Morning. Match anglers keep asking our dealers for a proper fishing seat box: seat, footrest and tackle storage in one piece of kit. They fish from rough banks for a whole day, in rain, mud and strong sun, and I'd like us to build 3,000 a year. It has to take a 110 kg angler, sitting or standing on the footrest. On the bank it can cover up to 950 x 850 mm. Packed, it must go in a car boot space 700 mm long, 850 wide and 600 high, with nothing taken off. Keep it under 21 kg without tackle.

Banks are never flat. It must sit level with 300 mm between the highest and lowest footing, and its feet must lie flat on a 15 degree slope. Customers already own trays and rod rests that clamp on 36 mm round uprights, or screw into a 3/8 inch BSF thread, 20 threads an inch. Those have to fit, and levelling the box mustn't drag them up or down. For storage, he needs room for a layer of pole winders up to 260 mm long and 20 high, plus loose tackle up to 40 mm deep that he can reach without getting up. He also wants somewhere at the front of the seat to tuck a pole butt up to 45 mm thick.

As you know, we're an aluminium welding and assembly shop. Moulds are fine at this volume, but we have no press for forming sheet, and whatever goes on after painting has to go on with hand tools. Can you show me a design?

---

**1. What the bank and the boot ask for**

A 110 kg angler weighs 1,080 N; I design for 1,200 N on the seat or on the footrest. Standing is the harder case for the legs. With a foot 250 mm off centre above the front beam, one leg takes 1,200 x (0.5 + 250/646) = 1,060 N, or about 1,100 N with its share of the box.

**2. Six legs, and a footplate that slides**

Four legs under the seat with an overhanging footrest would tip. An angler 330 mm ahead of the front pair makes 396 N m, while the box's 18.5 kg, even acting 360 mm behind that pair, gives only 65 N m back. So the footplate has its own two legs.

Open, the box is 849 mm long, too long for the boot. A folding footplate would swing two tall legs over the seat. I slide it instead: 252 mm of travel brings the packed length to 597 mm. There is little more to gain, because the closed feet are 3 mm apart and the front beam stops about 4 mm from the middle handwheels.

**3. A welded frame that carries the seat from behind the knees**

- Beams and outriggers are 55 mm square 6061-T6 box with 2 mm walls. Standing mid-beam gives 1,200 x 646 / 4 / 7,230 mm³ = 27 MPa.
- Two 30 x 2 mm tubes rise from the outriggers and bend back to carry the seat tubes; a post holds the rear one. With all the weight over one front mount, one upright takes 1,050 N at 86 mm. That is 84 MPa at its foot with no help from the rear, against about 96 MPa that I allow beside a weld.
- Bolted joints would save the welding jig but add play and loose hardware; welding is our trade.

**4. Footplate rails that run in grit and lock both ways**

The 25 x 43.5 mm rails run in channels on HDPE strips, with 1.5 mm of vertical play, and HDPE guides and tail pads at their sides. Open, they overlap the channels by 108 mm, which serves because the front legs carry the load. An 8 mm spring plunger on each side enters the rail by 6 mm, open or closed.

The tread is one PP moulding with a 30 mm deep rib grid, standing on three aluminium cross bars. One bar taking 1,200 N alone at midspan sees about 115 MPa as a simply supported beam, well below the alloy's 240 MPa away from welds. The tread's outer screw holes are slotted towards the middle one, so it can grow in the sun.

**5. Levelling without moving the accessories**

A single leg sliding in a clamp would carry its accessories down with it. So each leg has a 36 mm outer tube that stays put and a 25 mm inner tube that drops 350 mm, with 54 mm still inside at full reach. Pins in holes at 10 mm steps could leave a foot 5 mm off the ground, or the box 0.4 degrees out across its 646 mm width, so both joints clamp by friction at any height.

- **Upper clamp:** an M8 handwheel drives a 50 mm aluminium shoe, which wedges the tube against two ribs 45 degrees to either side. At 3 N m the thrust is 3 / (0.2 x 0.008) = 1.9 kN, and 1.9 kN x 2.41 x 0.18 wet friction holds about 820 N. At 5 N m it holds 1,360 N.
- **Lower collar:** an M6 knob does the same with ribs at 65 degrees. It holds about 750 N at 1.5 N m and 1,260 N at 2.5 N m.
- **Collar rim:** ten fins round the collar reach 25 mm from the leg's axis and bear under the beam, so the box can't drop if the upper clamp slips. A plain rim would overlap the beam's hole by only about 0.5 mm. If just the four fins nearest the beam's side walls carry 1,100 N, the 2 mm wall beside the hole sees 550 x 4.6 / 15.2 mm³ = 166 MPa. The strip under the handwheel's slot sees 550 x 18 / 83 mm³ = 120 MPa. The front beam's holes are well clear of its welds, so 240 MPa applies. The outriggers' holes start only about 22 mm from welds: there the 770 N worked out below would give 116 MPa against 96 MPa, so the outrigger needs a thicker wall, with clamp housings to fit, unless its strength at the hole proves higher.

Ordinary tightening therefore suits sitting square, with 470 N on each middle leg at the seat's front edge. All the weight over one front mount puts 1,200 x (0.5 + 199/646) x 274/360 = 740 N on one, or 770 N with the box: over the collar's 750 N. Over one rear mount, a rear leg takes about 960 N. These and standing at a front corner need the knob turned firmly, while the rim backs up the handwheel. I estimate 55 MPa in the clamp housing at 5 N m, against 66 MPa allowed for moist glass-filled nylon, still to be tested; the collar's stress at 2.5 N m has yet to be worked out.

An angler who stands up after ordinary tightening would still overload the lower joint and drop. So each inner tube needs a tethered pin through one of a row of holes, just below the collar and long enough to reach its outer rim, to stop it after a short slip; the knob still sets the level. The drilled tube's strength has to be worked out, above all where the collar squeezes it, and so does the knock when the pin stops a slip. The pin also needs something to keep it centred, and a place when the box is packed, because the knuckle then meets the collar and leaves no bare tube.

The feet are 105 mm across and tilt 20 degrees about a cross bolt. Turning the loose inner tube points that tilt down the slope. Caps with brass inserts take the BSF studs and unscrew for cleaning.

**6. A drawer and a tray that never carry the angler**

One tall box with a lifting seat would make him stand up for every hook. I stack separate units instead. A housing under the seat holds a drawer that slides 320 mm out to his left. A lidded tray runs in the frame below and comes out forwards.

The walls are ribbed 6063 extrusions in two heights, joined by moulded corners. The sitter's weight goes through seat board, walls and corners into the frame, not through the drawer. Each unit is held at its four corners by hooks that rise from below, each locked by a 4 mm sliding pin. With the front pins open a unit tips back 100 degrees; with all four open it lifts off.

The pole butt goes in a tapered PP socket, about 112 x 60 mm at its mouth, set in the front of the cushion.

**7. How the pieces are made**

- **Frame:** sawn, drilled or milled, with the two uprights bent from tube, then TIG welded and powder coated. Plastics go on afterwards.
- **Legs and unit walls:** extruded, sawn, drilled and anodised. The walls' screw ports are open slots, so the die needs no core.
- **Panels, back wing and cover plates:** laser-cut flat 5052 sheet with no bends, as we have no press.
- **Clamps, collars, feet and corners:** moulded in PA6-GF30 with draft, even walls and nut pockets open along a mould pull.
- **Catch sliders and tray runners:** unfilled PA6, because their fingers must flex.
- **Covers, tread and drawer:** moulded PP.
- **Cushion:** moulded foam on 9 mm plywood under vinyl-coated fabric.

Bought: plungers, screws, nuts, rivets, catch pins, strap eyes, seat clips, staples and two spirit levels; leg pins and stays once they are designed.

**8. Order of assembly**

1. Weld and coat the main frame and the footplate frame.
2. Fit tail pads, strips, level and tread to the footplate and slide it in. Rivet on the guides and screw in the plungers.
3. Rivet on beam pads, back wing, cover plates and side covers.
4. Load each clamp housing with nut and shoe and slide it into its beam end.
5. Build the legs, insert them from below and start the handwheels, then rivet the housings and strap eyes.
6. Fit sliders and pins to the loose corners. Build the units round their panels, with the drawer inside its housing.
7. Upholster the board, clip it to the seat rim and fit the pole socket.
8. Latch seat, drawer unit and mounts together and rivet the mounts to the seat tubes. Latch tray, lid and runners together and slide them in.

After coating this needs only screwdrivers, spanners, hex keys, a hammer, a riveter, a stapler and adhesive.

**9. Check against the brief**

| Target | Verdict |
|---|---|
| On the bank, 950 x 850 mm | Met: 849 x 755 mm over wheels and knobs |
| Packed, 700 x 850 x 600 mm | Met: 597 x 755 x 533 mm |
| Under 21 kg | 18.5 kg budget; to be weighed |
| 110 kg sitting or standing | Not met until the leg pins are in and every part passes: the frame and the front collar rims pass by sums, but the outriggers' holes don't yet, and the seat board, unit corners and mounts have still to be worked out; the collars' grip passes by only 15%, with firm tightening and an assumed friction, so grip and tread need a proof load, the tread's in full sun's heat |
| 300 mm of levelling | Met: 350 mm |
| 15 degree slope | Met: 20 degrees, once the foot is turned to the slope |
| 36 mm clamps, 3/8 inch BSF | Met |
| Accessories keep their height | Met |
| Winders 260 x 20 mm | Met: tray 427 x 262 mm inside, 27.6 mm deep |
| Loose tackle 40 mm deep, within reach | Met: 46.5 mm in the drawer's inserts |
| 45 mm pole butt | Met: it enters about 50 mm before the taper stops it |
| No formed sheet; hand tools after painting | Met |
| Rain, mud and strong sun | Not shown: the steel is stainless, but UV-stable plastics and sealed plywood must be specified, and the legs tried in mud |
| 3,000 a year | Not shown: welding and assembly hours per box have to be worked out |

Weak spots, all of which I accept except the raised seat and the outer leg's thread:

- The raised seat has no stay and can fall shut. It needs one that locks it open, and so does the drawer unit, which tips the same way; both stays must unhook so that the units still lift off. Where they fix, how they lock, and how they fold away under a seat with 30 mm of room and a unit that the drawer fills have to be worked out.
- The outer leg's wall is only 0.8 to 1 mm beside the cap's thread; its stress under a loaded tray arm has to be worked out.
- The tread may warp about 3 mm before it is screwed down, by estimate.
- With the footplate closed, the tray must be lifted 5 mm over the tread as it comes out.
- Taking the footplate right out means removing the plungers and drilling out two rivets.

I haven't yet put the leg pins and the stays into the model that follows. Each of them prevents a fall or a crushed hand, so I'm holding back its release until all are in and checked, and until the outriggers' holes and the outer legs' threads pass too.

design.py (build123d, millimetres) builds the pieces and their assembly, and ends with product, the parts list, where each made piece names the folder of its shop programs. Its other words: bodies: what moves as one, the first standing still; joins: how the copies of a body hold; joints: a tree, each at 0 in the pose drawn; stops: copies that meet at the end of a range; followers: pushed along until they touch; order: each copy with the way it comes from, and how far; show: about six seconds of the product at work; limbs: a latch, tab or flap that bends as part of its piece; carries: the load of its use; yearly: how many are made in a year; spec: the ratings, loads, sizes and flows of such a product. Part 1 of 3:

FILE: design.py
"""Match fishing seat box: welded aluminium frame, six telescopic legs, sliding footplate, drawer unit, seat and cassette."""

from math import atan2, cos, degrees, radians, sin, tan

from build123d import *


SIDES = (-1, 1)
DRAFT, FIT_DRAFT, RIB_DRAFT = 1, 0.6, 0.5
WALL, LAND = 2.5, 3  # of mouldings: the wall, and the length of a seat that has no draft
PILOT, CLEAR = 2.8, 3.8  # holes for 3.5 tapping screws
SMALL_PILOT, SMALL_CLEAR = 2.3, 3.2  # holes for 2.9 tapping screws and M3
SCREW_LAND = (8, 4)  # a thick band inside a box section, where screws cut their thread
RIVET_HOLE, RIVET_SLACK, RIVET_NOSE = 4.3, 4.8, 21  # for 4 mm blind rivets: the hole before coating, the hole in covers and wing, room for the tool

# Frame
LEG_X, LEG_PITCH = 323, 360
BEAM, BEAM_WALL, BEAM_R, BEAM_LOW = 55, 2, 3, 67
BEAM_Z, BEAM_TOP = BEAM_LOW + BEAM / 2, BEAM_LOW + BEAM
BEAM_PAST, LEG_HOLE, NECK_SLOT, NECK_SLOT_IN = 29, 37, 28, 18  # beam end, from the leg's axis
NECK_SLOT_R = 6
CLAMP_RIVETS = [(s * 20, t * 14) for t in SIDES for s in SIDES]  # through the beam's rear wall, from the leg's axis
EYE_W, EYE_T, EYE_SPAN, EYE_H = 10, 1.2, 19, 16  # anchors for the carrying strap
PAD_X, PAD_W, PAD_D, PAD_H = 131, 48, 52, 17
TIE_HALF, TIE_W, TIE_H, TIE_MITRE = 283, 50, 15, 30
BASE_X, BASE_W, BASE_H, BASE_WALL = 245, 32, 58, 2.5
BASE_Z, BASE_TOP = BEAM_LOW + BASE_H / 2, BEAM_LOW + BASE_H
RAIL_GAP, RAIL_PLAY, LOCK_GAP = 6, 1.5, 2  # from a footplate rail's side to the base rail's web, to its guide and to the lock's body
RAIL_OUT = BASE_X - BASE_WALL - RAIL_GAP
LOCK_D, LOCK_PITCH, LOCK_CLEAR, LOCK_L, LOCK_PIN = 16, 1.5, 16.5, 26, 8  # the M16 x 1.5 thread of an index plunger
LOCK_Y, BOSS_D, BOSS_L = 58, 28, RAIL_OUT + LOCK_GAP + LOCK_L - BASE_X
GUIDE_T, GUIDE_RIVET_X, GUIDE_TONGUE = 4, 253, (22, 44)
GUIDE_IN = RAIL_OUT + RAIL_PLAY
GUIDE = [(GUIDE_IN, -25), (262, -25), (273, -10), (249, 27), (GUIDE_IN, 27)]
ARM_X, ARM_Z, ARM_D, ARM_WALL, ARM_R, ARM_END = 267, 352, 30, 2, 60, 364
TUBE_D, TUBE_WALL, TUBE_HALF, TUBE_IN = 28, 2, 258, 10
TUBE_GRIP = TUBE_WALL + 0.2  # a rivet's bulb meets the curved bore
POST_W, POST_WALL, POST_R, POST_TOP = 115, 2, 4, ARM_Z - 7
POST_PANEL = (45, 41, 1)  # the sunk middle of its front face: half widths and depth
STRAP_W, STRAP_L, STRAP_T = 100, 284, 3
SHEET = 1.5
WING = [(40, 249), (160, 305), (170, 320), (170, 360)]
WING_POST_RIVET, WING_TUBE_RIVET = (35, 280), (150, ARM_Z)

# Side covers, seen from the side
COVER = [(-25, 178), (30, 178), (55, 208), (255, 308), (376, 332), (376, 372), (29, 372), (-25, 323)]
COVER_IN, COVER_CREASE, COVER_FACET, COVER_R = 246, 264, 20, 12
COVER_OUT = ARM_X + ARM_D / 2 + WALL
COVER_RIVETS = [(0, 205), (0, 255), (270, ARM_Z)]
PLATE = [(-18, 187), (25, 187), (50, 214), (150, 264), (108, 333), (25, 333), (-18, 312)]
PLATE_SLOTS, PLATE_SLOT, PLATE_SLOT_ANGLE = [(60, 262), (60, 296)], (56, 8), 27

# Footplate
STROKE = 252
RAIL_W, RAIL_H, RAIL_WALL = 25, 43.5, 2
RAIL_X = RAIL_OUT - RAIL_W / 2
RAIL_FRONT = -LEG_PITCH + BEAM / 2
RAIL_L = 2 * LEG_PITCH - BEAM - STROKE
RAIL_Y = RAIL_FRONT + RAIL_L / 2
LOCK_HOLE, LOCK_TRAVEL = 10, 8
TAIL_FRONT, TAIL_REAR = LOCK_Y + LOCK_D / 2, RAIL_FRONT + RAIL_L  # the pad on a rail's tail meets the lock's body when the footplate is open
TAIL_Y, TAIL_H, TAIL_PEG, TAIL_RIVET_Z = (TAIL_FRONT + TAIL_REAR) / 2, 38, 9, 12
STRIP_L, STRIP_W, STRIP_H, STRIP_WEB, STRIP_RIBS, STRIP_SCREWS = RAIL_L - 12, 21, 4, 1, (4.5, 9.5), (-100, 100)
STRIP_HOLE = 4  # wide, so that the strip can grow in the sun
BAR_W, BAR_H, BAR_WALL, BAR_TOP, BAR_YS = 40, 20, 1.5, 117, (-254, -109, 52)
BAR_SCREWS, BAR_SCREW_Y = (-195, 0, 195), -12
TREAD_SLIP = 2.4  # the screws sit in slots that point to the middle one, so the tread can grow in the sun
TREAD_SCREWS = [(x, y + BAR_SCREW_Y) for y in BAR_YS for x in BAR_SCREWS if x or y == BAR_YS[1]]
TREAD_HALF, TREAD_REAR, TREAD_T, TREAD_RISE = 209, 72, 3, 5
TREAD_DEPTH, TREAD_RIB, TREAD_RIBS, TREAD_CROSS_RIBS = 30, 2.4, range(-171, 172, 38), (-182, -57.5, -24.5)  # the grid that carries a standing angler
TREAD_FRONT, TREAD_RIM = -LEG_PITCH - BEAM / 2, RAIL_FRONT + 6
DECK = [(261, TREAD_FRONT - 2), (261, -336), (236, -318), (TREAD_HALF, -318), (TREAD_HALF, TREAD_REAR)]
APRON = [(120, 92), (130, 74), (256, 74), (272, 110), (262, BEAM_TOP)]
APRON_PANEL, APRON_STEP = [(123, 97), (133, 79), (252, 79), (261, BEAM_TOP)], 0.8
CHEVRONS = [[(30, -385), (138, -322), (205, -322), (205, -252), (138, -252), (122, -274)],
            [(34, -232), (124, -172), (205, -172), (205, -90), (112, -90), (98, -131), (36, -131), (26, -102)],
            [(40, -76), (127, -6), (205, -6), (205, 66)]]  # tread pattern
TREAD_PADS = [[(62, -384), (222, -384), (204, -340), (140, -340)], [(104, -222), (200, -222), (200, -194), (142, -194)]]
TREAD_SLOTS = [[(32, -252), (42, -267), (116, -267), (124, -254), (114, -240), (42, -240)],
               [(38, -108), (45, -124), (92, -124), (99, -108), (92, -94), (45, -94)],
               [(100, -56), (194, -56), (200, -42), (194, -26), (126, -26)],
               [(190, -250), (220, -250), (220, -230), (190, -230)]]
TREAD_DRAINS = [[(34, -308), (44, -313), (88, -284), (70, -281)], [(46, 17), (76, 17), (66, 29), (56, 29)]]
LEVEL_Y, LEVEL_D, LEVEL_H = -365, 25, 6

# Legs. The 36 mm round tube is the standard face for accessory clamps.
LEG_D, LEG_BORE, LEG_TOP, FLUTES, FLUTE_R, FLUTE_DEPTH = 36, 32.5, 490, 16, 14, 0.2
INNER_D, INNER_WALL, INNER_LOW, INNER_STROKE = 25, 2, 10, 350
PLAY, PLUG_PLAY, TIGHT, BOND = 0.4, 0.6, 0.1, 0.3  # on diameter: sliding, sliding in a raw bore, pressed and bonded
CAP_H, CAP_SPIGOT, CAP_RELIEF = 10, 13, (32, 3)
CAP_THREAD, CAP_PITCH, CAP_TAPPED = 34, 1.5, 16  # the cap unscrews, for leg extenders and to draw the inner leg
INSERT_D, INSERT_L, INSERT_SUNK, INSERT_GROOVE = 13, 20, 1.5, (11, 3, 14)
BSF_D, BSF_PITCH, BSF_DRILL, BSF_DEPTH, BSF_DRILLED = 9.525, 1.27, 8.3, 11, 15  # 3/8 inch BSF accessory thread
COLLAR_D, COLLAR_H, COLLAR_SPIGOT, BEAD_D, BEAD_H = 39, 31, 30, 44, 6
COLLAR_FLUTE = (6, 0.5, 22)  # diameter, depth and length
COLLAR_FINS = (25, 3, range(45, 316, 30))  # the rim that bears under the beam: reach from the leg's axis, thickness and angles from the knob
KNOB_DROP, KNOB_NUT_X, KNOB_BOSS, COLLAR_WALL = 19, 20, (31, 17), 3  # the nut's place and the wall
COLLAR_SHOE_W, COLLAR_SHOE_BACK, COLLAR_SHOE_LOW, COLLAR_SHOE_L, SHOE_PLAY = 9, 17, -25, 24.5, 0.7
COLLAR_VEE, CLAMP_VEE = (65, 1.8), (45, 2.2)  # two straight-faced ribs opposite each shoe: their angle to either side, and their width
PLUG_H = 24
INNER_TOP = BEAM_LOW + COLLAR_SPIGOT + PLUG_H + INNER_STROKE
PIVOT_Z, PIVOT_HOLE, KNUCKLE_D, KNUCKLE_LOW, FOOT_TILT = 21, 5.3, 32, 7, 20
FOOT_D, FOOT_RIM, FOOT_H, FOOT_T, WELL_D = 105, 7, 15, 3, 41
LUG_IN, LUG_OUT, LUG_W = 16.5, 20.5, 16
SHOE_L, SHOE_W, SHOE_EARS, SHOE_BACK, WHEEL_NUT_Y, NUT_WAY, CLAMP_WALL = 50, 15, (20, 2.7), 22.5, 30.5, 19, 3
CLAMP_RING = 45  # the ring round the leg, which bears the handwheel's thrust
ARROW = [(-44, 0), (-36, -17), (32, -17), (32, 17), (-36, 17)]
ARROW_PANEL = [(-38, 0), (-32, -13), (32, -13), (32, 13), (-32, 13)]
SHROUD = [(-23, -17), (-19, -23), (32, -23), (32, 23), (-19, 23), (-23, 17)]
M8, M6, M5, M3 = (8, 13, 5.3, 6.8), (6, 10, 4, 5.2), (5, 8, 3.5, 6.2), (3, 5.5, 2.4, 4)  # thread, across flats, head, nut
WHEEL_STUD, KNOB_STUD, PIVOT_BOLT = 45, 30, 50

# Storage units
UNIT_W, UNIT_D, SHALLOW, DEEP = 445, 280, 30, 58
STACK_Y, STACK_Z, CASSETTE_Y, CASSETTE_Z = 216, 371, 162, 151
SEAT_Z, LID_Z = STACK_Z + DEEP, CASSETTE_Z + SHALLOW
TUBE_YS = [STACK_Y + s * (UNIT_D / 2 - TUBE_IN) for s in SIDES]
WALL_T, WEB, RIB, GROOVE, GROOVE_DEPTH, PANEL_T = 9, 1.2, 0.8, 1.5, 4, 1.2
PORT_Y, PORT_Z, PORT_D = 5, 15, 5.6
LONG_L, DEEP_L = UNIT_W - 2 * WALL_T, UNIT_W - WALL_T
PANEL_PLAY, SLIDE_PLAY = 0.5, 1  # on each side: of a panel in its groove, and of drawer and cassette
PANEL_IN = WALL_T - GROOVE_DEPTH + PANEL_PLAY
DRAWER_PANEL_X = (PANEL_IN - PANEL_PLAY) / 2
HOOK_X, HOOK_W, HOOK_TOP, HOOK_R, HOOK_CORE, CORNER_IN, CORNER_WING = 199, 8, 13, 4.5, 3, 32, 26
CORNER_OUT = HOOK_X - UNIT_W / 2
HOOK_OUT, LEDGE_OUT, CATCH_FACE, CATCH_FRAME, CATCH_BAR = 12.5, 12.8, 12, 13.5, 16  # from the wall's face
PIN_OUT, PIN_Z, PIN_D, PIN_L, PIN_HOLE, EYE, CHEEK = 7, 8, 4, 40, 4.4, 5, 3
EYE_SLOT = 6  # the mounts' eyes take up the frame's scatter
RUNNER_HOOK_W, RUNNER_EYES = 10.4, (7, 5.1)  # one eye lets the nylon swell, the other places the runner
CATCH_SPAN, CATCH_LOW, CATCH_TOP, NOTCH, NOTCH_TOP = (-21.5, 31), 2.5, 24, 5.5, 14.5
PIN_TIP = CATCH_SPAN[1] - PIN_L  # pressed in flush with the catch's end, the pin lies in both cheeks
SLIDER_X, SLIDER_L, SLIDER_H, CATCH_TRAVEL = NOTCH + CHEEK, 5, 7, NOTCH - PIN_TIP
THUMB, THUMB_T = (7, 28.5, -4.5, 3.2), 1.5
CLICK_X, CLICK_ROOT, CLICK_LOW, CLICK_T, CLICK_H, CLICK_BEND = 9, 22.5, 4.4, 2.2, 1.3, 4.5  # a finger on the slider clicks into the bar, shut and open
CLICK_FLANK, CLICK_LEAD = 1.7, 3.2  # a steep flank keeps it shut, and a longer ramp draws it fully open
TIP_ANGLE = 100  # a unit tips back on its rear catch pins until their bars land below the hooks
MOUNT_W, MOUNT_RIVET = 48, 12
MOUNT_BACK = TUBE_IN + TUBE_D / 2 + WALL
DRAWER_REAR, DRAWER_W, DRAWER_H, DRAWER_WALL, DRAWER_LUG, LUG_T = -186, 225, 52, 2, -100, 2.5
DRAWER_FRONT, DRAWER_Z = UNIT_W / 2 + WALL, WEB + PANEL_T
DRAWER_TRAVEL = UNIT_W / 2 - DRAWER_LUG - LUG_T
BOX_W, BOX_H, BOX_WALL, LARGE_BOX, SMALL_BOX = 218, 48, 1.5, 246, 159
FINGER_L, FINGER_W, FINGER_T, PIP_D, DRAWER_PIP_H, SKID_PIP_H, PIP_HOLE = 25, 20, 3, 7, 2, 2.5, 8  # detents; the wide hole lets the drawer grow in the sun
CASSETTE_OUT, FINGER_BEND, SKID_FINGER_L = 330, 5, 34
DRAWER_PIP = DRAWER_REAR - FINGER_L + PIP_D / 2 + 1
TRACK, TRACK_WALL, TRACK_L, TRACK_PIP_X, STOP_X, SKID_L = 25, 2.5, 210, 231, 231, 170
STOP_Y, SKID_ROOF = SKID_L / 2 + 3, BASE_TOP + TRACK - TRACK_WALL - SLIDE_PLAY - CASSETTE_Z
NOSE_L, NOSE_TAPER = 20, 5  # leads the skid into its track
RUNNER_FOOT = [(-33, 0), (-33, -5), (-24, -7), (-15, -14), (0, -14), (7, -7), (13, -5), (13, 0)]
HANDLE_SCREW, HANDLE_W, HANDLE_T = 79, 22, 7
HANDLE_ARCH = [(66, 0), (56, 48)]
HANDLE_TAB, HANDLE_MOUNT, MOUNT_SLOPE = 5, (-16, 17, 30, 18), 10  # the mount's inner end, outer end, width and height

# Seat
BOARD_T, BOARD_IN, BOARD_R, WRAP, STAPLE_IN = 9, 3, 9, 15, 12.5  # the cover is wrapped under the board and stapled
CLIP_W, CLIP_T, CLIP_TIP, CLIP_STEP, CLIP_SCREW, CLIP_X = 16, 1.5, 2.5, 19, 27, 150  # from the wall's face
CUSHION_IN, CUSHION_H, CUSHION_R, CUSHION_EDGE, CUSHION_DRAFT, SKIN = 1.5, 62, 24, 10, 3, 1
HUMP_R, HUMP_H, HUMP_EDGE = 260, 12, 4
HEM_OUT, HEM_H = 0.7, 4  # the stitched hem
ARCH_R = 14
SOCKET_L, SOCKET_TAPER, SOCKET_T = 80, 8, 3
SHELF_Y, SHELF_Z, SOCKET_LUG, LUG_SCREW_Y = 65, BOARD_T + 2 * SKIN, (9, 10, 17), 85  # the socket's rear end stands on the board
MOUTH = [(31, 4.5), (50, 12), (57, 28), (48, 48), (30, 64)]
ARCH = [(63.5, -36), (60.5, 29), (51, 50.5), (31.5, 67.5)]
BIB = [(24, -29), (43, -26), (64, -17), (66.5, 0), (65, 30), (55, 53), (34, 72)]
BIB_PAD = [(25, -24), (42, -24), (62, -15), (63, -5), (52, -4), (25, -16)]
BIB_SCREWS = [(s * x, PORT_Z - SHALLOW + rise) for s in SIDES for x, rise in ((57, 5.7), (31, -5.7))]  # set evenly about the wall's screw port, which keeps their nuts from turning
VIAL_D, VIAL_L, VIAL_Z = 10, 24, -20


# Sketches and drafted features
def level(z):
    return Plane.XY.offset(z)


def front(y):
    """Upright plane with x and z as its axes; it faces the viewer."""
    return Plane.XZ.offset(-y)


def side(x):
    return Plane.YZ.offset(x)


def both_sides(half):
    """A whole outline from its right half, which runs upward."""
    return half + [(-x, y) for x, y in reversed(half)]


def poly(points, r=0):
    turn = sum(a[0] * b[1] - a[1] * b[0] for a, b in zip(points, points[1:] + points[:1]))
    with BuildSketch() as sketch:
        Polygon(*(points if turn > 0 else points[::-1]), align=None)
        if r:
            fillet(sketch.vertices(), r)
    return sketch.sketch


def rect(x0, x1, y0, y1, r=0):
    return poly([(x0, y0), (x1, y0), (x1, y1), (x0, y1)], r)


def centred(w, h, r=0):
    return rect(-w / 2, w / 2, -h / 2, h / 2, r)


def discs(d, *centres):
    with BuildSketch() as sketch:
        with Locations(*centres or [(0, 0)]):
            Circle(d / 2)
    return sketch.sketch


def hexagon(across_flats):
    with BuildSketch() as sketch:
        RegularPolygon(across_flats / 2, 6, major_radius=False)
    return sketch.sketch


def inset(outline, by):
    with BuildSketch() as sketch:
        add(outline)
        if by:
            offset(amount=-by, kind=Kind.INTERSECTION)
    return sketch.sketch


def hollow(outline, wall):
    with BuildSketch() as sketch:
        add(outline)
        add(inset(outline, wall), mode=Mode.SUBTRACT)
    return sketch.sketch


def prisms(plane, outline, height, draft=0, both=False):
    """The outline extruded from the plane (backward if height is negative), narrowing by the draft."""
    way = (0, 0, abs(height))
    ups = [Solid.extrude_taper(f, way, draft) if draft else Solid.extrude(f, way) for f in outline.faces()]
    return [plane * (up.fuse(up.mirror(Plane.XY)) if both else up if height > 0 else up.mirror(Plane.XY)) for up in ups]


def grow(*feature, **how):
    add(prisms(*feature, **how))


def cut(*feature, **how):
    add(prisms(*feature, **how), mode=Mode.SUBTRACT)


def keep(*feature, **how):
    add(prisms(*feature, **how), mode=Mode.INTERSECT)


def mouth(z, outline, length):
    """The drafted way from z to a parallel seat of that outline, so far up or down."""
    cut(level(z), inset(outline, -lean(abs(length), FIT_DRAFT)), length, FIT_DRAFT)


def turned(outline, mode=Mode.ADD):
    """An outline in radius and height, revolved about z."""
    with BuildSketch(Plane.XZ) as sketch:
        add(outline)
    revolve(sketch.sketch, Axis.Z, mode=mode)


def lean(length, angle=RIB_DRAFT):
    return length * tan(radians(angle))


# Frame
def cut_leg_seat(s):
    cut(Plane.XY, discs(LEG_HOLE, (s * LEG_X, 0)), BEAM, both=True)
    with BuildSketch() as slot:
        with Locations((s * (LEG_X - NECK_SLOT_IN + BEAM), 0)):
            RectangleRounded(2 * BEAM, NECK_SLOT, NECK_SLOT_R)
    cut(front(-BEAM / 2), slot.sketch, -2 * BEAM_WALL)
    cut(front(BEAM / 2), discs(RIVET_HOLE, *[(s * LEG_X + x, z) for x, z in CLAMP_RIVETS]), BEAM_WALL)


def make_beam():
    with BuildPart() as beam:
        grow(Plane.YZ, hollow(centred(BEAM, BEAM, BEAM_R), BEAM_WALL), LEG_X + BEAM_PAST, both=True)
        for s in SIDES:
            cut_leg_seat(s)
        cut(Plane.XY, discs(RIVET_HOLE, (-PAD_X, 0), (PAD_X, 0)), -BEAM)
    return beam.part


def make_outrigger():
    with BuildPart() as outrigger:
        grow(side(BASE_X), hollow(centred(BEAM, BEAM, BEAM_R), BEAM_WALL), LEG_X + BEAM_PAST - BASE_X)
        cut_leg_seat(1)
        cut(Plane.XZ, discs(RIVET_HOLE, (GUIDE_RIVET_X, 0)), BEAM)
        cut(Plane.XY, discs(RIVET_HOLE, (ARM_X, 0)), BEAM, both=True)  # drains the arm
    return outrigger.part


def make_cross_tie():
    with BuildPart() as tie:
        grow(Plane.YZ, hollow(centred(TIE_W, TIE_H, BEAM_R), BEAM_WALL), TIE_HALF, both=True)
        keep(Plane.XZ, poly(both_sides([(TIE_HALF - lean(TIE_H, TIE_MITRE), -TIE_H / 2), (TIE_HALF, TIE_H / 2)])), TIE_W, both=True)
    return tie.part


def make_base_rail():
    with BuildPart() as rail:
        grow(front(-BEAM / 2), rect(-BASE_W, 0, -BASE_H / 2, BASE_H / 2), -LEG_PITCH)
        cut(front(-BEAM / 2), rect(-BASE_W, -BASE_WALL, BASE_WALL - BASE_H / 2, BASE_H / 2 - BASE_WALL), -LEG_PITCH)
        cut(Plane.YZ, discs(LOCK_CLEAR, (LOCK_Y, 0)), -BASE_WALL)
    return rail.part


def make_lock_boss():
    with BuildPart() as boss:
        grow(Plane.XY, discs(BOSS_D), BOSS_L)
        cut(Plane.XY, discs(LOCK_D), BOSS_L)
    return boss.part


def make_cassette_track():
    with BuildPart() as track:
        grow(Plane.XZ, rect(-TRACK, 0, -TRACK, 0), TRACK_L / 2, both=True)
        cut(Plane.XZ, rect(-TRACK, -TRACK_WALL, -TRACK, -TRACK_WALL), TRACK_L / 2, both=True)
        cut(Plane.XY, discs(PIP_HOLE, (TRACK_PIP_X - BASE_X, 0)), -TRACK_WALL)
        cut(Plane.XY, discs(RIVET_HOLE, *[(STOP_X - BASE_X, s * STOP_Y) for s in SIDES]), -TRACK_WALL)
    return track.part


def make_arm():
    with BuildPart() as arm:
        with BuildLine(Plane.YZ):
            FilletPolyline((0, BEAM_TOP), (0, ARM_Z), (ARM_END, ARM_Z), radius=ARM_R)
        with BuildSketch(level(BEAM_TOP)):
            add(hollow(discs(ARM_D), ARM_WALL))
        sweep()
        cut(Plane.YZ, discs(RIVET_HOLE, *COVER_RIVETS), ARM_D, both=True)
    return arm.part

def make_front_seat_tube():
    with BuildPart() as tube:
        grow(Plane.YZ, hollow(discs(TUBE_D), TUBE_WALL), TUBE_HALF, both=True)
        cut(Plane.XZ, discs(ARM_D, (-ARM_X, 0), (ARM_X, 0)), TUBE_D, both=True)
        cut(Plane.XZ, discs(RIVET_HOLE, *[(s * HOOK_X + t * MOUNT_RIVET, 0) for s in SIDES for t in SIDES]), -TUBE_D)
    return tube.part


def make_rear_seat_tube():
    with BuildPart() as tube:
        add(make_front_seat_tube())
        cut(Plane.XZ, discs(RIVET_HOLE, *[(s * WING_TUBE_RIVET[0], 0) for s in SIDES]), TUBE_D)
    return tube.part


def post_section():
    edge, floor, depth = POST_PANEL
    return hollow(centred(POST_W, TUBE_D, POST_R) - poly(both_sides([(edge, -TUBE_D / 2), (floor, depth - TUBE_D / 2)])), POST_WALL)


def make_back_post():
    with BuildPart() as post:
        grow(level(BEAM_TOP), post_section(), POST_TOP - BEAM_TOP)
        cut(Plane.YZ, discs(TUBE_D, (0, ARM_Z)), POST_W, both=True)
        cut(Plane.XZ, discs(RIVET_HOLE, *both_sides([WING_POST_RIVET])), -TUBE_D)
    return post.part

def make_seat_strap():
    with BuildPart() as strap:
        grow(Plane.XY, centred(STRAP_W, STRAP_L), STRAP_T)
    return strap.part


def make_back_wing():
    with BuildPart() as wing:
        grow(Plane.XY, poly(both_sides(WING), 4), SHEET)
        cut(Plane.XY, discs(RIVET_SLACK, *both_sides([WING_POST_RIVET, WING_TUBE_RIVET])), SHEET)
    return wing.part


def cover_notches():
    """Where the arm enters from below, and where its top lies bare beside the drawer."""
    return prisms(side(COVER_IN), rect(-17.5, 17.5, 165, 194), COVER_OUT - WALL - COVER_IN, 3) + prisms(side(COVER_IN), rect(66, 365, 343, 385), 21, 3)


def make_right_cover():
    rim = poly(COVER, COVER_R)
    with BuildPart() as cover:
        for wall, feature in ((0, grow), (WALL, cut)):
            feature(side(COVER_IN), inset(rim, wall - lean(COVER_CREASE - COVER_IN, DRAFT)), COVER_CREASE - COVER_IN, DRAFT)
            feature(side(COVER_CREASE), inset(rim, wall), COVER_OUT - wall - COVER_CREASE, COVER_FACET)
        add(cover_notches(), mode=Mode.SUBTRACT)
        cut(side(COVER_OUT), discs(RIVET_SLACK, *COVER_RIVETS), -WALL)
    return cover.part


def make_left_cover():
    return make_right_cover().mirror(Plane.YZ)


def make_cover_plate():
    with BuildPart() as plate:
        with BuildSketch():
            add(poly(PLATE, 5))
            with Locations(*PLATE_SLOTS):
                SlotOverall(*PLATE_SLOT, rotation=PLATE_SLOT_ANGLE, mode=Mode.SUBTRACT)
            add(discs(RIVET_HOLE, *COVER_RIVETS[:2]), mode=Mode.SUBTRACT)
        extrude(amount=SHEET)
    return plate.part


def make_right_rail_guide():
    length, height = GUIDE_TONGUE
    with BuildPart() as guide:
        grow(Plane.XZ, poly(GUIDE, 2), GUIDE_T, 5)
        grow(Plane.XZ, rect(GUIDE_IN, BASE_X - BASE_WALL, -height / 2, height / 2), -length, RIB_DRAFT)  # the tongue bears the rail's side
        cut(Plane.XZ, discs(RIVET_HOLE, (GUIDE_RIVET_X, 0)), GUIDE_T)
    return guide.part


def make_left_rail_guide():
    return make_right_rail_guide().mirror(Plane.YZ)


def make_beam_pad():
    with BuildPart() as pad:
        for wall, feature in ((0, grow), (WALL, cut)):
            feature(Plane.XY, centred(PAD_W - 2 * wall, PAD_D - 2 * wall), -4, DRAFT)
            feature(level(-4), centred(PAD_W - 2 * wall - 2 * lean(4, DRAFT), PAD_D - 2 * wall - 2 * lean(4, DRAFT)), 4 + wall - PAD_H, 35)
        grow(level(1 - PAD_H), discs(RIVET_NOSE + 2 * WALL), PAD_H - 1, DRAFT)
        cut(level(-PAD_H), discs(RIVET_NOSE), PAD_H - WALL, DRAFT)
        cut(Plane.XY, discs(RIVET_HOLE), -WALL)
    return pad.part


def slotted_eye(y, length):
    with BuildSketch() as eye:
        with Locations((y, PIN_Z)):
            SlotOverall(length, EYE)
    return eye.sketch


def grow_hook(y, s, width, eye):
    """An upright hook for the catch above; y is the wall's face, and s the way that points inboard."""
    with BuildPart() as hook:
        grow(Plane.XY, rect(-width / 2, width / 2, -HOOK_OUT, HOOK_OUT - 2 * PIN_OUT), HOOK_TOP, RIB_DRAFT)
        fillet(hook.edges().group_by(Axis.Z)[-1].filter_by(Axis.X), HOOK_R)
        cut(Plane.YZ, slotted_eye(-PIN_OUT, eye), width, both=True)
    place = Location((0, y, 0), (0, 0, 90 - 90 * s))
    add(place * hook.part)
    cut(Plane(place).offset(-3), rect(WALL - width / 2, width / 2 - WALL, 3.5 - HOOK_OUT, -2 * WALL), PIN_Z - 1.5, DRAFT)


def make_stack_mount():
    low, half = ARM_Z - STACK_Z, MOUNT_W / 2
    with BuildPart() as mount:
        grow(level(low), rect(-half, half, -LEDGE_OUT, MOUNT_BACK, 1.5), -low, RIB_DRAFT)
        for x0, x1 in ((WALL - half, -4), (-2, 2), (4, half - WALL)):
            cut(level(low), rect(x0, x1, WALL - LEDGE_OUT, MOUNT_BACK - 3.5), -low - 3, DRAFT)
        grow(level(low), rect(-half + 2, half - 2, MOUNT_BACK - WALL, MOUNT_BACK), -8, RIB_DRAFT)
        cut(Plane.YZ, discs(TUBE_D, (TUBE_IN, low)), MOUNT_W, both=True)
        cut(front(MOUNT_BACK), discs(RIVET_HOLE, (-MOUNT_RIVET, low), (MOUNT_RIVET, low)), 4)
        grow_hook(0, 1, HOOK_W, EYE_SLOT)
    return mount.part


# Footplate
def box_with_lands(w, h, wall, across, sides):
    width, thick = SCREW_LAND
    with BuildSketch() as section:
        add(hollow(centred(w, h, BEAM_R), wall))
        for s in sides:
            add(rect(across - width / 2, across + width / 2, s * (h / 2 - thick), s * (h - wall) / 2))
    return section.sketch


def rail_section():
    return box_with_lands(RAIL_W, RAIL_H, RAIL_WALL, 0, SIDES)


def bar_section():
    return box_with_lands(BAR_W, BAR_H, BAR_WALL, BAR_SCREW_Y, [1])


def make_foot_rail():
    with BuildPart() as rail:
        grow(Plane.XZ, rail_section(), RAIL_L / 2, both=True)
        cut(Plane.YZ, discs(LOCK_HOLE, (LOCK_Y - RAIL_Y, 0), (LOCK_Y - RAIL_Y - STROKE, 0)), RAIL_W)
        cut(Plane.YZ, discs(TAIL_PEG, (TAIL_Y - RAIL_Y, 0)), RAIL_W)
        cut(Plane.YZ, discs(RIVET_HOLE, *[(TAIL_Y - RAIL_Y, s * TAIL_RIVET_Z) for s in SIDES]), RAIL_W)
        cut(Plane.XY, discs(SMALL_PILOT, *[(0, y) for y in STRIP_SCREWS]), RAIL_H, both=True)
    return rail.part


def make_tail_pad():
    rivets = [(0, s * TAIL_RIVET_Z) for s in SIDES]
    with BuildPart() as pad:
        grow(Plane.YZ, centred(TAIL_REAR - TAIL_FRONT, TAIL_H, 2), RAIL_GAP - RAIL_PLAY, DRAFT)
        chamfer(pad.edges().group_by(Axis.X)[-1].sort_by(Axis.Y)[-1], 1)
        grow(Plane.YZ, discs(TAIL_PEG - BOND), -RAIL_WALL - 1, DRAFT)  # takes the stop's blow off the rivets
        cut(side(RAIL_GAP - RAIL_PLAY), discs(TAIL_PEG - 2 * RAIL_WALL), RAIL_PLAY - RAIL_GAP - 1, DRAFT)
        cut(side(RAIL_GAP - RAIL_PLAY), discs(9.5, *rivets), WALL + RAIL_PLAY - RAIL_GAP, 5)
        cut(Plane.YZ, discs(RIVET_HOLE, *rivets), WALL)
    return pad.part


def strip_section():
    with BuildSketch() as section:
        add(rect(-STRIP_W / 2, STRIP_W / 2, 0, STRIP_WEB))
        for x in STRIP_RIBS:
            for s in SIDES:
                add(rect(s * x - 1, s * x + 1, 0, STRIP_H))
    return section.sketch


def make_wear_strip():
    with BuildPart() as strip:
        grow(Plane.XZ, strip_section(), STRIP_L / 2, both=True)
        cut(Plane.XY, discs(STRIP_HOLE, *[(0, y) for y in STRIP_SCREWS]), STRIP_H)
    return strip.part


def make_cross_bar():
    with BuildPart() as bar:
        grow(Plane.YZ, bar_section(), RAIL_X - RAIL_W / 2, both=True)
        cut(Plane.XY, discs(PILOT, *[(x, BAR_SCREW_Y) for x in BAR_SCREWS]), BAR_H)
    return bar.part


def on_both_sides(points, r=0):
    return [poly([(s * x, y) for x, y in points], r) for s in SIDES]


def slot_outlines():
    return [outline for slot in TREAD_SLOTS for outline in on_both_sides(slot, 3)]


def tread_slots():
    return [solid for outline in slot_outlines() for solid in prisms(level(BEAM_TOP + TREAD_T), outline, -TREAD_DEPTH - TREAD_T, 3)]


def drain_outlines():
    return [outline for drain in TREAD_DRAINS for outline in on_both_sides(drain, 1.5)]


def make_tread():
    top, rib, low = BEAM_TOP + TREAD_T, BAR_TOP - BEAM_TOP, BEAM_TOP - TREAD_DEPTH
    grid = [Pos(x, 0) * centred(TREAD_RIB, 3 * LEG_PITCH) for x in TREAD_RIBS] + [Pos(0, y) * centred(2 * TREAD_HALF, TREAD_RIB) for y in TREAD_CROSS_RIBS]
    plateaus = [poly(both_sides(half), 5) for half in CHEVRONS] + [outline for pad in TREAD_PADS for outline in on_both_sides(pad, 5)]
    with BuildPart() as tread:
        grow(level(BEAM_TOP), poly(both_sides(DECK), 1), TREAD_T, DRAFT)
        grow(level(BEAM_TOP), rect(-TREAD_HALF, TREAD_HALF, TREAD_RIM, TREAD_REAR), -TREAD_DEPTH, RIB_DRAFT)
        for outline, thick in ((APRON, 4 - APRON_STEP), (APRON_PANEL, 4)):  # the bumper, in front of the beam
            with BuildPart():
                grow(level(BEAM_TOP), rect(-280, 280, TREAD_FRONT - thick, TREAD_FRONT - 0.2), -BEAM, RIB_DRAFT)
                keep(front(TREAD_FRONT), poly(both_sides(outline)), 5)
        grow(level(BEAM_TOP), rect(-262, 262, TREAD_FRONT - 4, TREAD_FRONT + 2), TREAD_T, 25)
        for outline in plateaus:
            grow(level(top), outline, TREAD_RISE, 30)
        with BuildPart(mode=Mode.SUBTRACT):  # the room beneath, less its ribs and bosses
            grow(level(low), rect(WALL - TREAD_HALF, TREAD_HALF - WALL, TREAD_RIM + WALL, TREAD_REAR - WALL), TREAD_DEPTH, RIB_DRAFT)
            for outline in plateaus:
                grow(level(BEAM_TOP), inset(outline, 1.5), TREAD_RISE, 30)
            for outline in grid:
                cut(level(top + TREAD_RISE), outline, low - top - TREAD_RISE, RIB_DRAFT)
            cut(level(top + TREAD_RISE), rect(-TREAD_HALF, TREAD_HALF, TREAD_RIM - 0.3, TREAD_RIM + WALL + 0.3), -TREAD_T - TREAD_RISE, DRAFT)
            for outline in slot_outlines():
                cut(level(top), inset(outline, -2.2), rib - TREAD_T, DRAFT)
            cut(level(top + TREAD_RISE), discs(14, *TREAD_SCREWS), rib - TREAD_T - TREAD_RISE, DRAFT)
            cut(level(top + TREAD_RISE), discs(LEVEL_D + 6, (0, LEVEL_Y)), -TREAD_T - TREAD_RISE, DRAFT)
        for y in BAR_YS:  # the ribs stand on the cross bars
            cut(level(low), Pos(0, y) * centred(2 * BASE_X, BAR_W + 6), BAR_TOP - low, DRAFT)
        add(tread_slots(), mode=Mode.SUBTRACT)
        for outline in drain_outlines():
            cut(level(top + TREAD_RISE), outline, -TREAD_T, 3)
        cut(level(top + TREAD_RISE), discs(9.5, *TREAD_SCREWS), rib - TREAD_RISE, DRAFT)
        with BuildSketch(level(BAR_TOP)):
            for x, y in TREAD_SCREWS:
                with Locations((x, y)):
                    SlotOverall(CLEAR + (TREAD_SLIP if x else 0.3), CLEAR + 0.2, rotation=degrees(atan2(y - BAR_YS[1] - BAR_SCREW_Y, x)))
        extrude(amount=TREAD_T, mode=Mode.SUBTRACT)
        cut(level(BEAM_TOP), discs(LEVEL_D + 0.6, (0, LEVEL_Y)), LEVEL_H + 0.2, DRAFT)
        cut(level(top + TREAD_RISE), discs(LEVEL_D, (0, LEVEL_Y)), -2, 40)
    return tread.part


# Legs
def leg_section():
    with BuildSketch() as section:
        add(hollow(discs(LEG_D), (LEG_D - LEG_BORE) / 2))
        with PolarLocations(LEG_D / 2 + FLUTE_R - FLUTE_DEPTH, FLUTES):
            Circle(FLUTE_R, mode=Mode.SUBTRACT)
    return section.sketch


def make_outer_leg():
    with BuildPart() as leg:
        grow(level(BEAM_LOW), leg_section(), LEG_TOP - BEAM_LOW)
        cut(level(LEG_TOP), discs(CAP_THREAD), -CAP_TAPPED)
    return leg.part


def make_inner_leg():
    with BuildPart() as leg:
        grow(level(INNER_LOW), hollow(discs(INNER_D), INNER_WALL), INNER_TOP - INNER_LOW)
        cut(Plane.XZ, discs(PIVOT_HOLE, (0, PIVOT_Z)), INNER_D, both=True)
    return leg.part


def insert_body():
    d, width, depth = INSERT_GROOVE
    with BuildPart() as body:
        grow(Plane.XY, discs(INSERT_D), -INSERT_L)
        turned(rect(d / 2, INSERT_D, -depth - width, -depth), Mode.SUBTRACT)  # keys it in the cap
    return body.part


def make_cap_insert():
    with BuildPart() as insert:
        add(insert_body())
        cut(Plane.XY, discs(BSF_D), -BSF_DEPTH)
        turned(poly([(0, 0), (BSF_DRILL / 2, 0), (BSF_DRILL / 2, -BSF_DRILLED), (0, -BSF_DRILLED - lean(BSF_DRILL / 2, 31))]), Mode.SUBTRACT)
    return insert.part


def cap_moulding():
    seat = CAP_H - INSERT_SUNK
    with BuildPart() as cap:
        grow(Plane.XY, discs(LEG_D), CAP_H, 2)
        fillet(cap.edges().sort_by(Axis.Z)[-1], 7)
        grow(Plane.XY, discs(CAP_THREAD + 0.6), -CAP_SPIGOT, FIT_DRAFT)
        turned(poly([(0, -CAP_SPIGOT), (13.6, -CAP_SPIGOT), (13.3, 4), (11.5, 6.5), (9.5, 6.5), (9.1, seat - INSERT_L), (0, seat - INSERT_L)]), Mode.SUBTRACT)
        add(Pos(0, 0, seat) * insert_body(), mode=Mode.SUBTRACT)
        cut(level(CAP_H), discs(INSERT_D + 2), -INSERT_SUNK, 20)
    return cap.part


def make_leg_cap():
    r, (neck, width) = CAP_THREAD / 2, CAP_RELIEF
    with BuildPart() as cap:
        add(cap_moulding())
        turned(poly([(neck / 2, 0), (LEG_D, 0), (LEG_D, -CAP_SPIGOT), (r - 1, -CAP_SPIGOT), (r, 1 - CAP_SPIGOT), (r, -width), (neck / 2, -width)]), Mode.SUBTRACT)
    return cap.part


def make_guide_plug():
    """A sleeve over the inner leg's top; its skirt meets the collar while two diameters are still in the outer leg."""
    with BuildPart() as plug:
        grow(level(WALL), discs(LEG_BORE - PLUG_PLAY), -PLUG_H - WALL, RIB_DRAFT)
        cut(level(-PLUG_H), discs(INNER_D + 2 * BOND), PLUG_H, RIB_DRAFT)
    return plug.part


def shoe_section(outline, leg):
    with BuildSketch() as section:
        add(outline)
        Circle(leg / 2, mode=Mode.SUBTRACT)
    return section.sketch


def grow_vee(z, height, leg, opposite, vee, both=False):
    """Two ribs that the shoe wedges the leg between; their faces have no draft."""
    angle, width = vee
    for s in SIDES:
        grow(level(z).rotated((0, 0, opposite + s * angle)), rect(leg / 2 - 0.5, leg / 2 + 1.5, -width / 2, width / 2), height, RIB_DRAFT, both=both)
    cut(level(z), discs(leg), height, both=both)


def collar_shoe_outline():
    return rect(8, COLLAR_SHOE_BACK, -COLLAR_SHOE_W / 2, COLLAR_SHOE_W / 2, 1)


def make_collar_shoe():
    with BuildPart() as shoe:
        grow(level(COLLAR_SHOE_LOW), shoe_section(collar_shoe_outline(), INNER_D), COLLAR_SHOE_L)
    return shoe.part

def make_collar():
    (d, flats, _, nut), (flute, depth, length) = M6, COLLAR_FLUTE
    base, (reach, width), slot_top = level(-COLLAR_H), KNOB_BOSS, 6 - KNOB_DROP
    bore, slot = discs(INNER_D + 2 * PLAY), rect(KNOB_NUT_X, KNOB_NUT_X + nut, (TIGHT - flats) / 2, (flats - TIGHT) / 2)
    with BuildPart() as collar:
        grow(base, discs(COLLAR_D), COLLAR_H, DRAFT)
        grow(base, discs(BEAD_D), BEAD_H, DRAFT)
        fillet(collar.edges().filter_by(GeomType.CIRCLE).sort_by(SortBy.RADIUS)[-2], 2)
        with BuildSketch() as flutes:
            with PolarLocations(COLLAR_D / 2 - lean(COLLAR_H, DRAFT) + flute / 2 - depth, FLUTES):
                Circle(flute / 2)
        cut(Plane.XY, flutes.sketch, -length, RIB_DRAFT)
        fin, thick, turns = COLLAR_FINS
        for turn in turns:  # full height, so that the mould still opens upward
            grow(base.rotated((0, 0, turn)), rect(COLLAR_D / 2 - 2, fin, -thick / 2, thick / 2), COLLAR_H, RIB_DRAFT)
        with BuildPart():  # the knob's boss
            grow(base, rect(10, reach, -width / 2, width / 2), COLLAR_H - KNOB_DROP + width / 2, DRAFT)
            keep(Plane.YZ, rect(-width / 2, width / 2, -2 * COLLAR_H, width / 2 - KNOB_DROP, 7), reach)
        grow(Plane.XY, discs(LEG_BORE - BOND), COLLAR_SPIGOT, FIT_DRAFT)
        with BuildPart(mode=Mode.SUBTRACT):  # cored between the ribs that bear the inner leg
            grow(base, discs(COLLAR_D - 2 * COLLAR_WALL), COLLAR_H - COLLAR_WALL, DRAFT)
            grow(base, discs(BEAD_D - 2 * COLLAR_WALL), BEAD_H - COLLAR_WALL, 30)
            cut(level(-COLLAR_WALL), rect(5, COLLAR_D, -COLLAR_SHOE_W / 2 - COLLAR_WALL, COLLAR_SHOE_W / 2 + COLLAR_WALL), COLLAR_SHOE_LOW, RIB_DRAFT)
            for s in SIDES:
                cut(level(-COLLAR_WALL).rotated((0, 0, 180 + s * COLLAR_VEE[0])), rect(5, COLLAR_D, -2.1, 2.1), -COLLAR_H, RIB_DRAFT)
        cut(level(-COLLAR_WALL), bore, -LAND)
        mouth(-COLLAR_H, bore, COLLAR_H - COLLAR_WALL - LAND)
        mouth(COLLAR_SPIGOT, bore, -COLLAR_SPIGOT - COLLAR_WALL)
        grow_vee(-COLLAR_WALL, COLLAR_WALL + 2 - COLLAR_H, INNER_D, 180, COLLAR_VEE)
        cut(level(COLLAR_SPIGOT), inset(collar_shoe_outline(), -SHOE_PLAY), COLLAR_SHOE_LOW - COLLAR_SPIGOT, RIB_DRAFT)  # the shoe goes in through the bore, and bears on the outer leg's end
        cut(level(slot_top), slot, -LAND)
        mouth(-COLLAR_H, slot, COLLAR_H + slot_top - LAND)
        cut(Plane.YZ, discs(d + 0.5, (0, -KNOB_DROP)), reach)
    return collar.part


def make_knuckle():
    top = BEAM_LOW - COLLAR_H
    with BuildPart() as knuckle:
        grow(level(PIVOT_Z), discs(KNUCKLE_D), top - PIVOT_Z, 2)
        grow(level(PIVOT_Z), discs(KNUCKLE_D), KNUCKLE_LOW - PIVOT_Z, 5)
        fillet(knuckle.edges().sort_by(Axis.Z)[0], 1.5)
        cut(level(top), discs(INNER_D + 0.8), INNER_LOW - top, RIB_DRAFT)
        cut(Plane.XZ, discs(PIVOT_HOLE, (0, PIVOT_Z)), KNUCKLE_D, both=True)
    return knuckle.part

def make_mud_foot():
    r, well = FOOT_D / 2, WELL_D / 2
    drains = [(s * 28, t * 28) for s in SIDES for t in SIDES]
    notches = [rect(s * 38, s * 70, -8, 8, 7) for s in SIDES]
    channels = [rect(-7, 7, s * LUG_OUT, s * 60) for s in SIDES]
    with BuildPart() as foot:
        turned(poly([(0, 0), (r, 0), (r - 0.3, FOOT_RIM - 1.5), (r - 2, FOOT_RIM), (38, FOOT_H - 3), (well + FOOT_T, FOOT_H), (0, FOOT_H)]))
        with BuildPart(mode=Mode.SUBTRACT):  # four ribbed pockets that bite in the mud
            turned(poly([(well + FOOT_T - 0.5, 0), (r - FOOT_T, 0), (r - FOOT_T - 0.3, FOOT_RIM - FOOT_T), (38, FOOT_H - 3 - FOOT_T), (well + FOOT_T, FOOT_H - FOOT_T)]))
            for outline in notches + channels:
                cut(level(FOOT_H), inset(outline, -FOOT_T), -FOOT_H, DRAFT)
            cut(level(FOOT_H), discs(9, *drains), -FOOT_H, DRAFT)
        cut(level(FOOT_H), discs(WELL_D), FOOT_T - FOOT_H, DRAFT)
        for outline in notches:
            cut(level(FOOT_H), outline, -FOOT_H, 3)
        for outline in channels:
            cut(level(FOOT_H), outline, 4 - FOOT_H, DRAFT)
        cut(level(FOOT_H), discs(4.5, *drains), -FOOT_H, DRAFT)
        for s, gap in ((-1, 10.4), (1, M5[1] + 0.2)):  # the rear cheeks trap the nut
            with BuildPart():
                grow(level(FOOT_T), rect(-LUG_W / 2, LUG_W / 2, s * LUG_IN, s * (LUG_OUT + 4)), PIVOT_Z + 5, RIB_DRAFT)
                keep(Plane.XZ, rect(-LUG_W / 2, LUG_W / 2, -PIVOT_Z, PIVOT_Z + 8, 7), r, both=True)
                cut(level(PIVOT_Z + 8), rect(-gap / 2 - 0.1, gap / 2 + 0.1, s * (LUG_OUT - 0.1), s * r), -PIVOT_Z - 5, RIB_DRAFT)
        cut(Plane.XZ, discs(PIVOT_HOLE, (0, PIVOT_Z)), LUG_OUT + 1, both=True)
    return foot.part


def nut_passage():
    """From the back of the housing: a way and a seat for the nut, and the stud's hole."""
    d, flats, _, nut = M8
    return (prisms(front(BEAM / 2), centred(NUT_WAY, NUT_WAY, 2), BEAM, RIB_DRAFT) + prisms(front(-BEAM / 2), hexagon(flats + 0.4), WHEEL_NUT_Y - BEAM / 2, DRAFT)
            + prisms(front(-WHEEL_NUT_Y), hexagon(flats - TIGHT), nut) + prisms(front(-WHEEL_NUT_Y), discs(d + 0.5), nut + 4))


def make_clamp_housing():
    seat, face = BEAM / 2 - BEAM_WALL, BEAM / 2 + PLAY
    room = seat - PLAY
    with BuildPart() as housing:
        grow(Plane.XY, rect(-14, 14, -room, -12), room, RIB_DRAFT, both=True)
        grow(Plane.XY, rect(15, BEAM_PAST + 1, -13, -10), 22, RIB_DRAFT, both=True)
        for s in SIDES:  # two cells, riveted flat on the beam's rear wall
            grow(Plane.XY, rect(s * 10.5, s * (BEAM_PAST + 1), 10, seat + 1), 22, RIB_DRAFT, both=True)
            for t in SIDES:
                cut(level(t * 22), rect(s * 13.5, s * 27, 13.5, seat - CLAMP_WALL + 0.1), -t * 22, RIB_DRAFT)
        grow(Plane.XY, discs(CLAMP_RING), room, RIB_DRAFT, both=True)
        cut(front(seat), centred(3 * BEAM, BEAM), -BEAM_WALL)
        cut(front(seat), discs(RIVET_HOLE, *CLAMP_RIVETS), CLAMP_WALL + 1)
        grow(Plane.XY, rect(-13, 13, -face - 1, -15), NECK_SLOT / 2 - 0.5, RIB_DRAFT, both=True)
        grow(Plane.XY, rect(BEAM_PAST, BEAM_PAST + 4, -face - 3.5, BEAM / 2, 1), BEAM / 2, RIB_DRAFT, both=True)
        for outline, thick in ((SHROUD, 2.8), (ARROW, 3.6), (ARROW_PANEL, 4.3)):
            with BuildPart():
                grow(Plane.XY, rect(-50, BEAM_PAST + 2, -face - thick, -face), BEAM / 2, RIB_DRAFT, both=True)
                keep(Plane.XZ, poly(outline), BEAM)
        grow(front(-face - 1), discs(20.5), WHEEL_NUT_Y + M8[3] + 4 - face - 1)
        for s in SIDES:
            mouth(s * room, discs(LEG_D + PLUG_PLAY), -s * room)
            mouth(s * room, inset(clamp_shoe_outline(), -SHOE_PLAY), -s * room)  # a T-slot, which the beam's walls shut
        grow_vee(0, room, LEG_D, 90, CLAMP_VEE, both=True)
        add(nut_passage(), mode=Mode.SUBTRACT)
    return housing.part


def clamp_shoe_outline():
    span, thick = SHOE_EARS
    return poly(both_sides([(span / 2, -SHOE_BACK), (span / 2, thick - SHOE_BACK), (SHOE_W / 2, thick - SHOE_BACK), (SHOE_W / 2, -LEG_D / 3)]), 0.8)


def make_clamp_shoe():
    with BuildPart() as shoe:
        grow(Plane.XY, shoe_section(clamp_shoe_outline(), LEG_D), SHOE_L / 2, both=True)
    return shoe.part


def lobed_grip(d, height, size, stud):
    """A six-lobed grip, moulded over the head of a hexagon bolt."""
    top = size[2] + 3.5
    scallops = [((0.59 * d) * cos(radians(a)), (0.59 * d) * sin(radians(a))) for a in range(0, 360, 60)]
    with BuildPart() as grip:
        for wall, mode in ((0, Mode.ADD), (2.2, Mode.SUBTRACT)):
            with BuildPart(mode=mode) as body:
                grow(level(top - height), discs(d - 2 * wall), height - wall, 3)
                fillet(body.edges().sort_by(Axis.Z)[-1], 3.5 - wall)
                for centre in scallops:
                    cut(level(top), discs(0.41 * d + 2 * wall, centre), -height, 5)
        grow(level(top - 1), discs(size[1] + 6.5), 1 - top - 3, DRAFT)
        turned(poly([(0.22 * d, top), (0.23 * d, top - 0.8), (0.26 * d, top - 0.8), (0.27 * d, top)]), Mode.SUBTRACT)
        add(hexagon_bolt(size, stud), mode=Mode.SUBTRACT)
    return grip.part


def make_handwheel():
    return lobed_grip(50, 41, M8, WHEEL_STUD)


def make_small_knob():
    return lobed_grip(32, 18, M6, KNOB_STUD)


# Storage units
def ports(height):
    return sorted({PORT_Z, height - PORT_Z})


def wall_section(height):
    """Ribbed outside, with a panel groove along each edge and open screw ports."""
    edge = 2 * WEB + GROOVE
    with BuildSketch() as section:
        add(rect(RIB, RIB + WEB, 0, height))
        for z, s in ((0, 1), (height, -1)):
            add(rect(0, WALL_T, z, z + s * WEB))
            add(rect(0, RIB, z, z + s * edge))
            add(rect(WALL_T - GROOVE_DEPTH - WEB, WALL_T, z, z + s * edge))
            add(rect(WALL_T - GROOVE_DEPTH, WALL_T, z + s * WEB, z + s * (WEB + GROOVE)), mode=Mode.SUBTRACT)
        for z in ports(height):
            add(rect(0, RIB, z - 1.3, z + 1.3))
            add(rect(RIB + WEB / 2, WALL_T, z - PORT_D / 2, z + PORT_D / 2))
            add(discs(PILOT, (PORT_Y, z)), mode=Mode.SUBTRACT)
            add(poly([(PORT_Y, z - 0.7), (WALL_T, z - 1.2), (WALL_T, z + 1.2), (PORT_Y, z + 0.7)]), mode=Mode.SUBTRACT)
            for rise in (-12.2, -6.5, 6.5, 12.2):
                add(rect(0, RIB, z + rise - 1, z + rise + 1))
    return section.sketch


def unit_wall(height, length, holes=(), d=CLEAR):
    with BuildPart() as wall:
        grow(Plane.YZ, wall_section(height), length / 2, both=True)
        if holes:
            cut(Plane.XZ, discs(d, *holes), -WALL_T)
    return wall.part


def end_holes(height):
    return [(s * (UNIT_D / 2 - PORT_Y), z) for s in SIDES for z in ports(height)]


def make_long_wall():
    return unit_wall(SHALLOW, LONG_L)


def make_seat_front_wall():
    return unit_wall(SHALLOW, LONG_L, [(x, SHALLOW + z) for x, z in BIB_SCREWS], SMALL_CLEAR)


def make_end_wall():
    return unit_wall(SHALLOW, UNIT_D, end_holes(SHALLOW))


def make_deep_long_wall():
    return unit_wall(DEEP, DEEP_L)


def make_deep_end_wall():
    return unit_wall(DEEP, UNIT_D, end_holes(DEEP))


def panel(length, holes=(), d=CLEAR):
    with BuildPart() as sheet:
        grow(Plane.XY, centred(length, UNIT_D - 2 * PANEL_IN, 2), PANEL_T)
        if holes:
            cut(Plane.XY, discs(d, *holes), PANEL_T)
    return sheet.part


def make_tray_floor():
    return panel(UNIT_W - 2 * PANEL_IN)


def make_lid_panel():
    return panel(UNIT_W - 2 * PANEL_IN, both_sides([(HANDLE_SCREW, 0)]))


def make_drawer_panel():
    return panel(UNIT_W - PANEL_IN - PANEL_PLAY, [(DRAWER_PIP - DRAWER_PANEL_X, 0)], PIP_HOLE)


def click(x, z, lead):
    """The tooth on a slider's finger, and its notch."""
    return poly([(x - lead, z), (x + CLICK_FLANK, z), (x + 0.7, z + CLICK_H), (x - 0.7, z + CLICK_H)])


def catch_notch():
    return prisms(front(-CATCH_FRAME), rect(-NOTCH, NOTCH, -5, NOTCH_TOP), -CATCH_FRAME, RIB_DRAFT)
